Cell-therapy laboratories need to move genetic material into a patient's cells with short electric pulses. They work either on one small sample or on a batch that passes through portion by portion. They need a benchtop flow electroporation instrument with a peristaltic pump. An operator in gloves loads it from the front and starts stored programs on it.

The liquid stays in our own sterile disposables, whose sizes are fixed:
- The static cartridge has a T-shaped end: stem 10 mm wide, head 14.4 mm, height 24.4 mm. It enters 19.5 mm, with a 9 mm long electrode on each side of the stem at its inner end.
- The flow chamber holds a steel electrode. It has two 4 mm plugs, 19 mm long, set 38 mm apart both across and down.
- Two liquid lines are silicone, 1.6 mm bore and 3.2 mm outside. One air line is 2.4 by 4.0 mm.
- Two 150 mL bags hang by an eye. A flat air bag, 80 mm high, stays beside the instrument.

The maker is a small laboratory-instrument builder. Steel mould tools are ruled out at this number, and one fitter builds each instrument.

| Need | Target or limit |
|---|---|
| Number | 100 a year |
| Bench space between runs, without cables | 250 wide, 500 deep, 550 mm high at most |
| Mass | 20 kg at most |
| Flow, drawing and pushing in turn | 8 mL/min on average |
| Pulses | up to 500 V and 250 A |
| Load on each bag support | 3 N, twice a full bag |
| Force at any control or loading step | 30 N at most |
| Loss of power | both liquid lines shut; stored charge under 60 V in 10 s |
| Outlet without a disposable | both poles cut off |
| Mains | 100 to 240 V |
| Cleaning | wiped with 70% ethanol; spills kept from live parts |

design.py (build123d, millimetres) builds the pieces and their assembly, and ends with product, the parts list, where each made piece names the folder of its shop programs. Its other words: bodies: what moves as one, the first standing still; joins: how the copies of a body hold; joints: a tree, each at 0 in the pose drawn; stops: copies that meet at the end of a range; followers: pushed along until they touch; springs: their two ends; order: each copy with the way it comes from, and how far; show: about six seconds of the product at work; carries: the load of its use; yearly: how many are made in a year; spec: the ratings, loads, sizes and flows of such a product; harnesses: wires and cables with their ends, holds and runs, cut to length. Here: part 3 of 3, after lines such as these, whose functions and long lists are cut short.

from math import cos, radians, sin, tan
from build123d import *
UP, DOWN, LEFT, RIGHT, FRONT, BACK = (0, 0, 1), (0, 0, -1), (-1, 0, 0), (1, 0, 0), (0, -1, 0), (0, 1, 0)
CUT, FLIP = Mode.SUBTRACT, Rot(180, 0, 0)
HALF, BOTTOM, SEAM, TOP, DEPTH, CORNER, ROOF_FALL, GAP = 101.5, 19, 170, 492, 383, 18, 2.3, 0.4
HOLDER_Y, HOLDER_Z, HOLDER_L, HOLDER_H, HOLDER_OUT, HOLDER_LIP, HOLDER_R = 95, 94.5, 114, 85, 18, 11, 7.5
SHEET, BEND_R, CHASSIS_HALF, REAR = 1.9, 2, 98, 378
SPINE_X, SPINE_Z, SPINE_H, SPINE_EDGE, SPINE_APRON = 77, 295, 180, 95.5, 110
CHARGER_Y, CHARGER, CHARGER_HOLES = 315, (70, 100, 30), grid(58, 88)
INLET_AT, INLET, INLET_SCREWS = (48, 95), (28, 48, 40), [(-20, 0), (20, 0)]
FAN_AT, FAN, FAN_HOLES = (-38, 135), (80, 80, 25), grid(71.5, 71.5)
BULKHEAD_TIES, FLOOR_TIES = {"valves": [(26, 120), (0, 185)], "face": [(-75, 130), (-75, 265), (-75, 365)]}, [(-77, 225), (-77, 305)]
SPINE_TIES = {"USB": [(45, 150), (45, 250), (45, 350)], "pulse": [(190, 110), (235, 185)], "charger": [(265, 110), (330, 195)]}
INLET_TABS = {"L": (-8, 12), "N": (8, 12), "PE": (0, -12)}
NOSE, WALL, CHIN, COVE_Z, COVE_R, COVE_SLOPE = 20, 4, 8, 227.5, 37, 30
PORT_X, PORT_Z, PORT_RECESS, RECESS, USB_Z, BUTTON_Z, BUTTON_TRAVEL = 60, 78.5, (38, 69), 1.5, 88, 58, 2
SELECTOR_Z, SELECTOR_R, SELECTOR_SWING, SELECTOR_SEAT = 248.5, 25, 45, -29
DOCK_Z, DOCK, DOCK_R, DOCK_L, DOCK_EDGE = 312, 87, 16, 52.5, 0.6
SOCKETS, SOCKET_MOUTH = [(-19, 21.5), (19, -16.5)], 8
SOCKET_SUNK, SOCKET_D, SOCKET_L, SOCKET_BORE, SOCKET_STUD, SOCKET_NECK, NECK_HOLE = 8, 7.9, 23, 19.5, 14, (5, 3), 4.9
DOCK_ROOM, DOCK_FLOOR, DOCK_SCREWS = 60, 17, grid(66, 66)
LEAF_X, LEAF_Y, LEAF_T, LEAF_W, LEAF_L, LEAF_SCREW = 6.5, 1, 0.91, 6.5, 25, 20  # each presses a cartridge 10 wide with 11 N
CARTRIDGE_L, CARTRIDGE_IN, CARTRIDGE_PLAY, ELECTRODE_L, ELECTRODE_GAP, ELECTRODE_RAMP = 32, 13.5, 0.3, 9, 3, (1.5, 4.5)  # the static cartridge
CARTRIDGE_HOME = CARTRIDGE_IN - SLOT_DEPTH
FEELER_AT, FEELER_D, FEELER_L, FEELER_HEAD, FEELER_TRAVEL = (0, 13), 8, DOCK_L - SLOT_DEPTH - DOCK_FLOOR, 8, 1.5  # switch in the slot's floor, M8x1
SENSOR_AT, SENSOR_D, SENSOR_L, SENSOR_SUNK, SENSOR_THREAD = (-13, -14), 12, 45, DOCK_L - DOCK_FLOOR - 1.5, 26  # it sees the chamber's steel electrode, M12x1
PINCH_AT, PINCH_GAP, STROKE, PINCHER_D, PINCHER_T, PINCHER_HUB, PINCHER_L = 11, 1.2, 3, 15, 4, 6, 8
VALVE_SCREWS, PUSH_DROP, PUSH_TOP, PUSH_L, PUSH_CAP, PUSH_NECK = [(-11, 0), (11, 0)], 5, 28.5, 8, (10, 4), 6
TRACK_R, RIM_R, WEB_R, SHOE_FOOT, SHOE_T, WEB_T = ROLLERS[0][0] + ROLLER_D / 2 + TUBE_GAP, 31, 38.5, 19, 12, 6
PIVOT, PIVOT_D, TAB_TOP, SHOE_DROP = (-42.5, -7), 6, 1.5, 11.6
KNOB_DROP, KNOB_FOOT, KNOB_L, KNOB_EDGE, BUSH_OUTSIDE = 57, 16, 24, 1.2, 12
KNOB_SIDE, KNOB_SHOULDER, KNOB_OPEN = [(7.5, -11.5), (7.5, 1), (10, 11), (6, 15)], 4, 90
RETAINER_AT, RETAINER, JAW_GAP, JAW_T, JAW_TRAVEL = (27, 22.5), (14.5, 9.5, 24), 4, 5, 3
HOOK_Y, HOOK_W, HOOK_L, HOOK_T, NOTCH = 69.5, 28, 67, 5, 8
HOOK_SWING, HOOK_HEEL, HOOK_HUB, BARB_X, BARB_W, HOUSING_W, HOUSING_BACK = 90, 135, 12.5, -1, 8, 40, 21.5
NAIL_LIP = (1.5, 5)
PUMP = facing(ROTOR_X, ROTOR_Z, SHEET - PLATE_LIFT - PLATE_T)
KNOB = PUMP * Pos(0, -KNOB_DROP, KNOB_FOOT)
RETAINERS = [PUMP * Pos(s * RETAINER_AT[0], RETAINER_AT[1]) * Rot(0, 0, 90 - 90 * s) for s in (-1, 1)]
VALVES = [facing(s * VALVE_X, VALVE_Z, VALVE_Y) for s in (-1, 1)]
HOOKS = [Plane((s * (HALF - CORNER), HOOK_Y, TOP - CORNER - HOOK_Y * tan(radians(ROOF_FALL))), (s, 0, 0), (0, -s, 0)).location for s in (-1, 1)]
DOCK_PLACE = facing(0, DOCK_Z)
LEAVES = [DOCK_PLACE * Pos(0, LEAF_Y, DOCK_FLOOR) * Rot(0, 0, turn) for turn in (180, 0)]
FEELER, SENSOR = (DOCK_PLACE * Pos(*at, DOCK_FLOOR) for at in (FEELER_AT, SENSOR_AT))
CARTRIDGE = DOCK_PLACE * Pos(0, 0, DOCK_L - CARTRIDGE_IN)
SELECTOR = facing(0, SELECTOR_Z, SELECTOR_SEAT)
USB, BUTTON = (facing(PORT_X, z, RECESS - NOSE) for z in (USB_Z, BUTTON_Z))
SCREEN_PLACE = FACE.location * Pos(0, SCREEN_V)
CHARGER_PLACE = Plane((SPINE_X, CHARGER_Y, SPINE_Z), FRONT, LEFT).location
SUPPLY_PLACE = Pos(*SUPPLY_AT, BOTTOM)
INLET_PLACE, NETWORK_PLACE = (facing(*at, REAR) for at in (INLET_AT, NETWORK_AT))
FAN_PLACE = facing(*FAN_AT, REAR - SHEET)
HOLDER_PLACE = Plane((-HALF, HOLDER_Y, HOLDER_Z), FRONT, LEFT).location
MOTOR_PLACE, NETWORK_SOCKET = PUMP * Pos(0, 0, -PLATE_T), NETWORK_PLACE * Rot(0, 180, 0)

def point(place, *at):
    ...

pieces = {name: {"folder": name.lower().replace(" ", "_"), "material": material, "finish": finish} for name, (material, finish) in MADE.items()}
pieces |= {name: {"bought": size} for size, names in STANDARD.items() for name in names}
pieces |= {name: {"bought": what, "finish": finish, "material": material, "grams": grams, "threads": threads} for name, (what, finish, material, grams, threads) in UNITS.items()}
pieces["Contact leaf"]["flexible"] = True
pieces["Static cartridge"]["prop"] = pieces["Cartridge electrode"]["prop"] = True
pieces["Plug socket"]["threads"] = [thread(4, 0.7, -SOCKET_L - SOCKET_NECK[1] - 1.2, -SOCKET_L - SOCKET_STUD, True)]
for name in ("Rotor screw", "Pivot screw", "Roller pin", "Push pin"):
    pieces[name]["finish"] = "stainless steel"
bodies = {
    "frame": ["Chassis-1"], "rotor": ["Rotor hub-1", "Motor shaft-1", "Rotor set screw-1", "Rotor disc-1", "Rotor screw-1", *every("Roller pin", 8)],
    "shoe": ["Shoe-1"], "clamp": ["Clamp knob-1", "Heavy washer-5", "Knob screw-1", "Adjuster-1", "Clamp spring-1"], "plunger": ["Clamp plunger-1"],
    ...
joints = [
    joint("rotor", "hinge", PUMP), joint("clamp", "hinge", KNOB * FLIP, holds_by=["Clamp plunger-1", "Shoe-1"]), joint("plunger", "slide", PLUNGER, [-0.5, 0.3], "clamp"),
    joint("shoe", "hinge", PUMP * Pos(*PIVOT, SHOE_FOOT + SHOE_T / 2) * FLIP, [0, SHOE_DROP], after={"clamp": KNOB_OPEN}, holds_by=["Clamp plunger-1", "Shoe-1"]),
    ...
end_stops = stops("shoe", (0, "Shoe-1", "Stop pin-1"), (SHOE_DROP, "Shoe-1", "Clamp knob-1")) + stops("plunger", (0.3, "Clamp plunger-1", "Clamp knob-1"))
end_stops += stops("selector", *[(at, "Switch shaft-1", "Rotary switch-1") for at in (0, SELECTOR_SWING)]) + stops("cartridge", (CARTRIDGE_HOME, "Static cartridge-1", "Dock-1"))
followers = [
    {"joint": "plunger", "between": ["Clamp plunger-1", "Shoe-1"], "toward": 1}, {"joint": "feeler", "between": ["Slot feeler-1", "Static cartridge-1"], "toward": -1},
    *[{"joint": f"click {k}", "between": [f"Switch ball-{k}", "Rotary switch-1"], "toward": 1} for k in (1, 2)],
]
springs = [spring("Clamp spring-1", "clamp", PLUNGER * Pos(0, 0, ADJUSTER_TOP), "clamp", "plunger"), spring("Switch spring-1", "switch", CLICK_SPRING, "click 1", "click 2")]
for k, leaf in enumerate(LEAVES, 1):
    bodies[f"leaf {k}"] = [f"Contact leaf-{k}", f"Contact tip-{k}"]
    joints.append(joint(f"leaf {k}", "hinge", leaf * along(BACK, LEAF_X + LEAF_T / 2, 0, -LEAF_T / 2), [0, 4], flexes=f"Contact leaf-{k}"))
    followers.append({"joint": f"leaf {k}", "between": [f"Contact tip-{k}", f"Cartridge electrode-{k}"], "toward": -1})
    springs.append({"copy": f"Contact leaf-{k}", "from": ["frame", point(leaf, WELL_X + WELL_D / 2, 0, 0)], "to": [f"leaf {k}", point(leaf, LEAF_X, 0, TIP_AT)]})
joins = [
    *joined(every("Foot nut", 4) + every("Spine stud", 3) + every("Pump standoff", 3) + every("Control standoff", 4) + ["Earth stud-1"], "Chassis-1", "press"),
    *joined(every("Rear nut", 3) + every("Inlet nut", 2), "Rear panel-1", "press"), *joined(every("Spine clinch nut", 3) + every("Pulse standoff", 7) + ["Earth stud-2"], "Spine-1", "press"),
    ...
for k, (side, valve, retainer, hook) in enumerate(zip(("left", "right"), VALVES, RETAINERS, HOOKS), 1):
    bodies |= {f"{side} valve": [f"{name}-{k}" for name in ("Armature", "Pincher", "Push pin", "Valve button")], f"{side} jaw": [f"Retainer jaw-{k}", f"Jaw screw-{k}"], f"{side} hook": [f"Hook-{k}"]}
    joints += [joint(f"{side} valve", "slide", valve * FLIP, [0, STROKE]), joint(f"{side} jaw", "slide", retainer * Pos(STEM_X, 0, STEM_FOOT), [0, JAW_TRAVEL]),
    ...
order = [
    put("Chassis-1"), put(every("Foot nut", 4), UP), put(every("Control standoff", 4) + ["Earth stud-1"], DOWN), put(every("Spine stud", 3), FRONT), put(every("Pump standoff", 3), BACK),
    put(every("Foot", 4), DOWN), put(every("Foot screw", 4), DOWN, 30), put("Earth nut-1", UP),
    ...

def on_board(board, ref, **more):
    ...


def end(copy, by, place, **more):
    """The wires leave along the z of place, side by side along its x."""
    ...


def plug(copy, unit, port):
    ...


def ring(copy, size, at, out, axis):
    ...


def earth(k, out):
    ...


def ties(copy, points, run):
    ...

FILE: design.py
def on_bulkhead(loom):
    return ties("Chassis-1", [[x, SHEET + 2.5, z] for x, z in BULKHEAD_TIES[loom]], UP)


def on_spine(loom):
    return ties("Spine-1", [[SPINE_X - 3, y, z] for y, z in SPINE_TIES[loom]], UP)


def covered(cover, *via):
    return {"via": via, "cover": cover}


def wires(size, amps, first, second, **colours):
    """Wires between two ends, each given with its pins; colour=net."""
    (a, pins_a), (b, pins_b) = first, second
    return [[net, f"{a}.{i}", f"{b}.{j}", f"{size} {colour.replace('_', '-')}", amps] for i, j, (colour, net) in zip(pins_a, pins_b, colours.items())]


PAIR, FOUR, HIGH_VOLTAGE = (1, 2), (1, 2, 3, 4), "0.75 mm2 silicone 1000 V"
harnesses = [
    {"name": "Mains",
     "ends": {"inlet": end("Mains inlet-1", "spade 6.3", INLET_PLACE * Pos(0, 0, INLET[2] + 8), pins={pin: point(INLET_PLACE, *at, INLET[2] + 8) for pin, at in INLET_TABS.items()}),
              "supply": plug("Power supply-1", SUPPLY_PLACE, "mains"), "earth": earth(1, FRONT)},
     "runs": [["inlet", 80, "supply"], ["inlet", 130, "earth"]],
     "wires": wires("0.75 mm2", 2.5, ("inlet", "LN"), ("supply", (1, 3)), brown="L", blue="N") + wires("0.75 mm2", 0, ("inlet", ["PE"]), ("earth", [1]), green_yellow="PE")},
    {"name": "Cover earth", "ends": {"spine": earth(2, FRONT), "cover": earth(3, FRONT) | {"after": "Earth nut-3"}},  # it is connected while the cover stands beside the chassis
     "runs": [["spine", 450, [90, 230, 230], [90, 215, 90], "cover"]], "wires": wires("1.5 mm2", 0, ("spine", [1]), ("cover", [1]), green_yellow="PE")},
    {"name": "24 V", "holds": on_spine("charger"),
     "ends": {"supply": plug("Power supply-1", SUPPLY_PLACE, "24 V"), "control": on_board("Control", "J1"), "charger": plug("Charger-1", CHARGER_PLACE, "charger power")},
     "runs": [["supply", 75, "control"], covered("twisted", "supply", 145, "tie 1", 115, "tie 2", 50, "charger")],
     "wires": wires("AWG18", 2, ("supply", PAIR), ("control", PAIR), red="VIN", black="GND") + wires("AWG18", 3, ("supply", (3, 4)), ("charger", PAIR), red="VIN", black="GND")},
    {"name": "Motor", "ends": {"control": on_board("Control", "J2"), "motor": plug("Motor-1", MOTOR_PLACE, "motor")}, "runs": [covered("twisted", "control", 100, "motor")],
     "wires": wires("AWG26", 1.2, ("control", FOUR), ("motor", (1, 3, 4, 6)), black="1B", green="1A", red="2A", blue="2B")},
    {"name": "Valves", "holds": on_bulkhead("valves"),
     "ends": {"control": on_board("Control", "J3"), **{side: end(f"Solenoid-{k}", "lead", VALVES[k - 1] * Pos(0, 0, -WALL - 48) * FLIP) for k, side in ((1, "left"), (2, "right"))}},
     "runs": [covered("braid", "control", 135, "tie 1", 73, "tie 2"), ["tie 2", 80, "left"], ["tie 2", 80, "right"]],
     "wires": wires("AWG24", 0.6, ("control", PAIR), ("left", PAIR), red="+24V", black="LEFT") + wires("AWG24", 0.6, ("control", (3, 4)), ("right", PAIR), red="+24V", grey="RIGHT")},
    {"name": "Interlock", "holds": {"fork": {"at": [0, 34, 275], "along": UP}},  # 24 V reach the relays only through the selector and the switch of the chosen outlet
     "ends": {"pulse": on_board("Pulse", "J4"), "selector": end("Rotary switch-1", "solder", SELECTOR * Pos(0, 0, -WALL - 16) * FLIP, pitch=5),
              "slot": end("Slot switch-1", "lead", FEELER * Pos(0, 0, -FEELER_HEAD) * FLIP), "chamber": end("Chamber sensor-1", "lead", SENSOR * Pos(0, 0, SENSOR_SUNK - SENSOR_L) * FLIP)},
     "runs": [covered("sleeve", "pulse", 90, "fork"), ["fork", 55, "selector"], covered("sleeve", "fork", 75, "slot"), covered("sleeve", "fork", 55, "chamber")],
     "wires": [[net, a, b, f"AWG24 {colour}", 0.15] for net, a, b, colour in (
         ("+24V", "pulse.1", "selector.2", "red"), ("STATIC", "selector.1", "slot.1", "white"), ("SLOT_IN", "slot.2", "pulse.2", "grey"),
         ("FLOW", "selector.3", "chamber.1", "brown"), ("SOCKET_IN", "chamber.2", "pulse.3", "black"), ("GND", "chamber.3", "pulse.4", "blue"))]},
    {"name": "Face", "holds": on_bulkhead("face"),
     "ends": {"control": on_board("Control", "J4"), "ring": on_board("LED", "J1"), "display": plug("Display-1", SCREEN_PLACE, "display")},
     "runs": [covered("braid", "control", 150, "tie 1", 137, "tie 2"), ["tie 2", 95, "ring"], ["tie 2", 102, "tie 3", 75, "display"]],
     "wires": wires("AWG24", 0.06, ("control", PAIR), ("ring", PAIR), red="+24V", blue="RING")
     + wires("AWG24", 0.42, ("control", range(3, 7)), ("display", FOUR), red="RUN", black="GND", yellow="TX", green="RX")},
    {"name": "Button", "ends": {"control": on_board("Control", "J5"), "button": end("Power switch-1", "solder", BUTTON * Pos(0, 0, -30) * FLIP, pitch=3)}, "runs": [["control", 110, "button"]],
     "wires": wires("AWG24", 0.01, ("control", FOUR), ("button", FOUR), red="+24V", blue="LAMP", white="BUTTON", black="GND")},

    {"name": "Fan", "holds": ties("Chassis-1", [[*at, BOTTOM + 1.5] for at in FLOOR_TIES], BACK),
     "ends": {"control": on_board("Control", "J6"), "fan": end("Fan-1", "lead", FAN_PLACE * Pos(-25, -FAN[1] / 2, 20) * Rot(90, 0, 0))},
     "runs": [["control", 120, "tie 1", 82, "tie 2", 115, "fan"]], "wires": wires("AWG24", 0.08, ("control", PAIR), ("fan", PAIR), red="RUN", black="GND")},
    {"name": "Pulse control", "holds": on_spine("pulse"),
     "ends": {"control": on_board("Control", "J7"), "pulse": on_board("Pulse", "J1"), "charger": plug("Charger-1", CHARGER_PLACE, "charger control")},
     "runs": [covered("braid", "control", 100, "tie 1", 92, "tie 2"), ["tie 2", 60, "pulse"], ["tie 2", 100, "charger"]],
     "wires": wires("AWG26", 0.3, ("control", range(1, 12)), ("pulse", range(1, 12)), red="RUN>+24V", black="GND", yellow="PULSE_ON", green="HOLD_ON", blue="PLUS_ON", brown="MINUS_ON",
                    white="CURRENT", grey="LOAD", violet="OUTPUT", pink="DOCKED", orange="CHARGE")
     + wires("AWG26", 0.01, ("control", range(12, 15)), ("charger", (1, 3, 4)), black="GND", violet="SET", grey="VOLTS") + wires("AWG26", 0.01, ("pulse", [12]), ("charger", [2]), orange="ENABLE")},
    {"name": "Charge", "ends": {"charger": end("Charger-1", "lead", CHARGER_PLACE * Pos(20, 28, CHARGER[2]) * Rot(0, 0, -90), pitch=10), "bank": on_board("Pulse", "J2", out=BACK)},
     "runs": [["charger", 60, "bank"]], "wires": wires(HIGH_VOLTAGE, 0.1, ("charger", PAIR), ("bank", PAIR), black="HV-", red="HV+")},
    {"name": "Dock", "holds": {"fork": {"at": [8, 28, DOCK_Z + 3], "along": FRONT}},
     "ends": {"pulse": on_board("Pulse", "J3", out=FRONT),
              **{f"SOCKET_{pole}": ring(f"Terminal nut-{k}", 4, point(DOCK_PLACE, *SOCKETS[k - 1], DOCK_FLOOR - 3.2), out, BACK) for k, pole, out in ((1, "A", RIGHT), (2, "B", LEFT))},
              **{f"SLOT_{pole}": ring(f"Contact leaf-{k}", 3, point(LEAVES[k - 1], LEAF_SCREW, 0, -LEAF_T), out, BACK) for k, pole, out in ((1, "A", RIGHT), (2, "B", UP))}},
     "runs": [covered("sleeve", "pulse", 70, "fork"), *[["fork", 55, f"{outlet}_{pole}"] for outlet in ("SOCKET", "SLOT") for pole in "AB"]],
     "wires": [[net, f"pulse.{k}", f"{net}.1", f"{HIGH_VOLTAGE} {colour}", 2]
               for k, net, colour in ((1, "SLOT_B", "black"), (2, "SOCKET_B", "blue"), (3, "SOCKET_A", "orange"), (4, "SLOT_A", "red"))]},
    {"name": "USB", "holds": on_spine("USB"), "ends": {"display": plug("Display-1", SCREEN_PLACE, "display USB"), "socket": plug("USB socket-1", USB, "USB")},
     "runs": [["socket", 85, "tie 1", 102, "tie 2", 102, "tie 3", 80, "display"]], "cables": [{"kind": "USB cable", "d": 4, "from": "display", "to": "socket", "amps": 0.5}]},
    {"name": "Network", "ends": {"display": plug("Display-1", SCREEN_PLACE, "display network"), "socket": plug("Network socket-1", NETWORK_SOCKET, "network")},
     "runs": [["display", 330, "socket"]], "cables": [{"kind": "Cat6", "d": 5.5, "from": "display", "to": "socket"}]},
]
for harness in harnesses:
    harness["after"] = "Spine screw-3"  # before the cover goes on; the ties are threaded through the bare chassis


# ---------------------------------------------------------------- ratings and handling
def act(name, moves, span, grip, at, by, curve, source="worked"):
    return {"act": name, "joint": moves, "from": span[0], "to": span[1], "grip": grip, "at": at, "hold": "Chassis-1", "by": by, "curve": curve, "source": source}


def load(name, mate, grip, at, by, curve, source="worked"):
    return {"act": name, "mate": mate, "grip": grip, "at": at, "hold": "Chassis-1", "by": by, "curve": curve, "source": source}


KNOB_GRIP, KNOB_DETENT, USUAL = point(KNOB, 0, 0, KNOB_L - 6), [["Clamp plunger-1", "Shoe-1"], "Clamp spring-1"], "usual values, not measured"
spec = {
    "size": [221, 448, 493], "volts": 230, "watts": 200, "meets": ["ethanol"],
    "mates": [["Plug socket-1", "4 mm socket"]],
    "loads": [{"joint": "rotor", "newton_metres": 0.2}],
    "acts": [
        act("key press", "power", (0, BUTTON_TRAVEL), "Power button-1", point(BUTTON, 0, 0, 1.5), ["the bought switch's spring"], [[0, 2], [1.5, 4], [2, 5]], USUAL),
        act("knob detent", "selector", (0, SELECTOR_SWING), "Selector-1", point(SELECTOR * Rot(0, 0, -SELECTOR_SWING / 2), 0, -21, 10),
            [["Switch ball-1", "Rotary switch-1"], ["Switch ball-2", "Rotary switch-1"], "Switch spring-1"], [[0, 120], [10, 98], [21, 55], [24, -10], [35, -48], [SELECTOR_SWING, -70]]),
        act("push cartridge in", "cartridge", (CARTRIDGE_IN, CARTRIDGE_HOME), "Static cartridge-1", point(CARTRIDGE, 0, LEAF_Y, CARTRIDGE_L),
            [["Contact tip-1", "Cartridge electrode-1"], ["Contact tip-2", "Cartridge electrode-2"], "Contact leaf-1", "Contact leaf-2"],
            [[CARTRIDGE_IN, 0], [-0.25, 0], [-3.9, 12], [-5, 6], [CARTRIDGE_HOME, 6]]),
        load("plug chamber in", "4 mm plug", "Plug socket-1", point(DOCK_PLACE, *SOCKETS[0], DOCK_L - SOCKET_SUNK), ["the leaves of the chamber's two plugs"], [[0, 0], [5, 20], [8, 14], [19, 14]], USUAL),
        act("unfold hook", "left hook", (0, HOOK_SWING), "Hook-1", point(HOOKS[0], CORNER - NAIL_LIP[0], 1 - HOOK_L, 0),
            [["Detent ball-1", "Hook-1"], ["Detent ball-2", "Hook-1"], "Detent spring-1", "Detent spring-2"], [[0, 3], [7, 4], [14, 1], [76, 1], [87, -5], [90, -3]]),
        act("press valve open", "left valve", (0, STROKE), "Valve button-1", point(VALVES[0], 0, -PUSH_DROP, PUSH_TOP), ["Valve spring-1"], [[0, 9.7], [STROKE, 13]]),
        act("open pump clamp", "clamp", (0, KNOB_OPEN), "Clamp knob-1", KNOB_GRIP, KNOB_DETENT, [[0, 280], [10, 200], [24, 50], [30, 5], [KNOB_OPEN, 5]]),
        act("lift tube retainer", "left jaw", (0, JAW_TRAVEL), "Retainer jaw-1", point(RETAINERS[0], 0, 0, RETAINER[2] + JAW_GAP + JAW_T / 2), ["Jaw spring-1"], [[0, 5.1], [JAW_TRAVEL, 9.5]]),
        act("raise shoe", "shoe", (SHOE_DROP, 0), "Shoe-1", point(PUMP, WEB_R - 2, TAB_TOP - 4.5, SHOE_FOOT + SHOE_T / 2), ["the silicone tube, as the rollers flatten it"], [[SHOE_DROP, 0.2], [10, 0.2], [3.6, 2], [0.4, 8], [0, 14]]),
        act("close pump clamp", "clamp", (KNOB_OPEN, 0), "Clamp knob-1", KNOB_GRIP, KNOB_DETENT, [[KNOB_OPEN, 5], [26, 5], [24, 280], [10, 160], [0, 30]]),
        load("slide air bag in", "air bag", "Holder-1", point(HOLDER_PLACE, HOLDER_L / 2, 0, HOLDER_OUT / 2), ["the bag's film on the lips"], [[0, 0.3], [90, 1]], USUAL),
    ],
}

product = {
    "name": "Flow electroporator with peristaltic pump", "yearly": 100,
    "pieces": pieces, "bodies": bodies, "joins": joins, "joints": joints, "stops": end_stops, "followers": followers, "springs": springs, "order": order, "harnesses": harnesses,
    "spec": spec, "carries": [{"on": ["Hook-1"], "newtons": 3}, {"on": ["Hook-2"], "newtons": 3}],
    "show": [
        {"move": {"cartridge": CARTRIDGE_HOME}, "seconds": 0.4}, {"move": {"cartridge": 0}, "seconds": 0.4},
        {"move": {"left hook": HOOK_SWING, "right hook": HOOK_SWING, "selector": SELECTOR_SWING, "clamp": KNOB_OPEN}, "seconds": 1},
        {"move": {"shoe": SHOE_DROP, "left jaw": JAW_TRAVEL, "right jaw": JAW_TRAVEL}, "seconds": 0.4}, {"move": {"shoe": 0, "left jaw": 0, "right jaw": 0}, "seconds": 0.4},
        {"move": {"clamp": 0}, "seconds": 0.5}, {"move": {"left valve": STROKE}, "seconds": 0.2}, {"move": {"rotor": 360}, "seconds": 1.5, "steady": True},
        {"move": {"left valve": 0}, "seconds": 0.2}, {"light": True, "seconds": 0.6},
        {"move": {"right valve": STROKE}, "seconds": 0.2}, {"move": {"rotor": 0}, "seconds": 1.5, "steady": True},
    ],
}
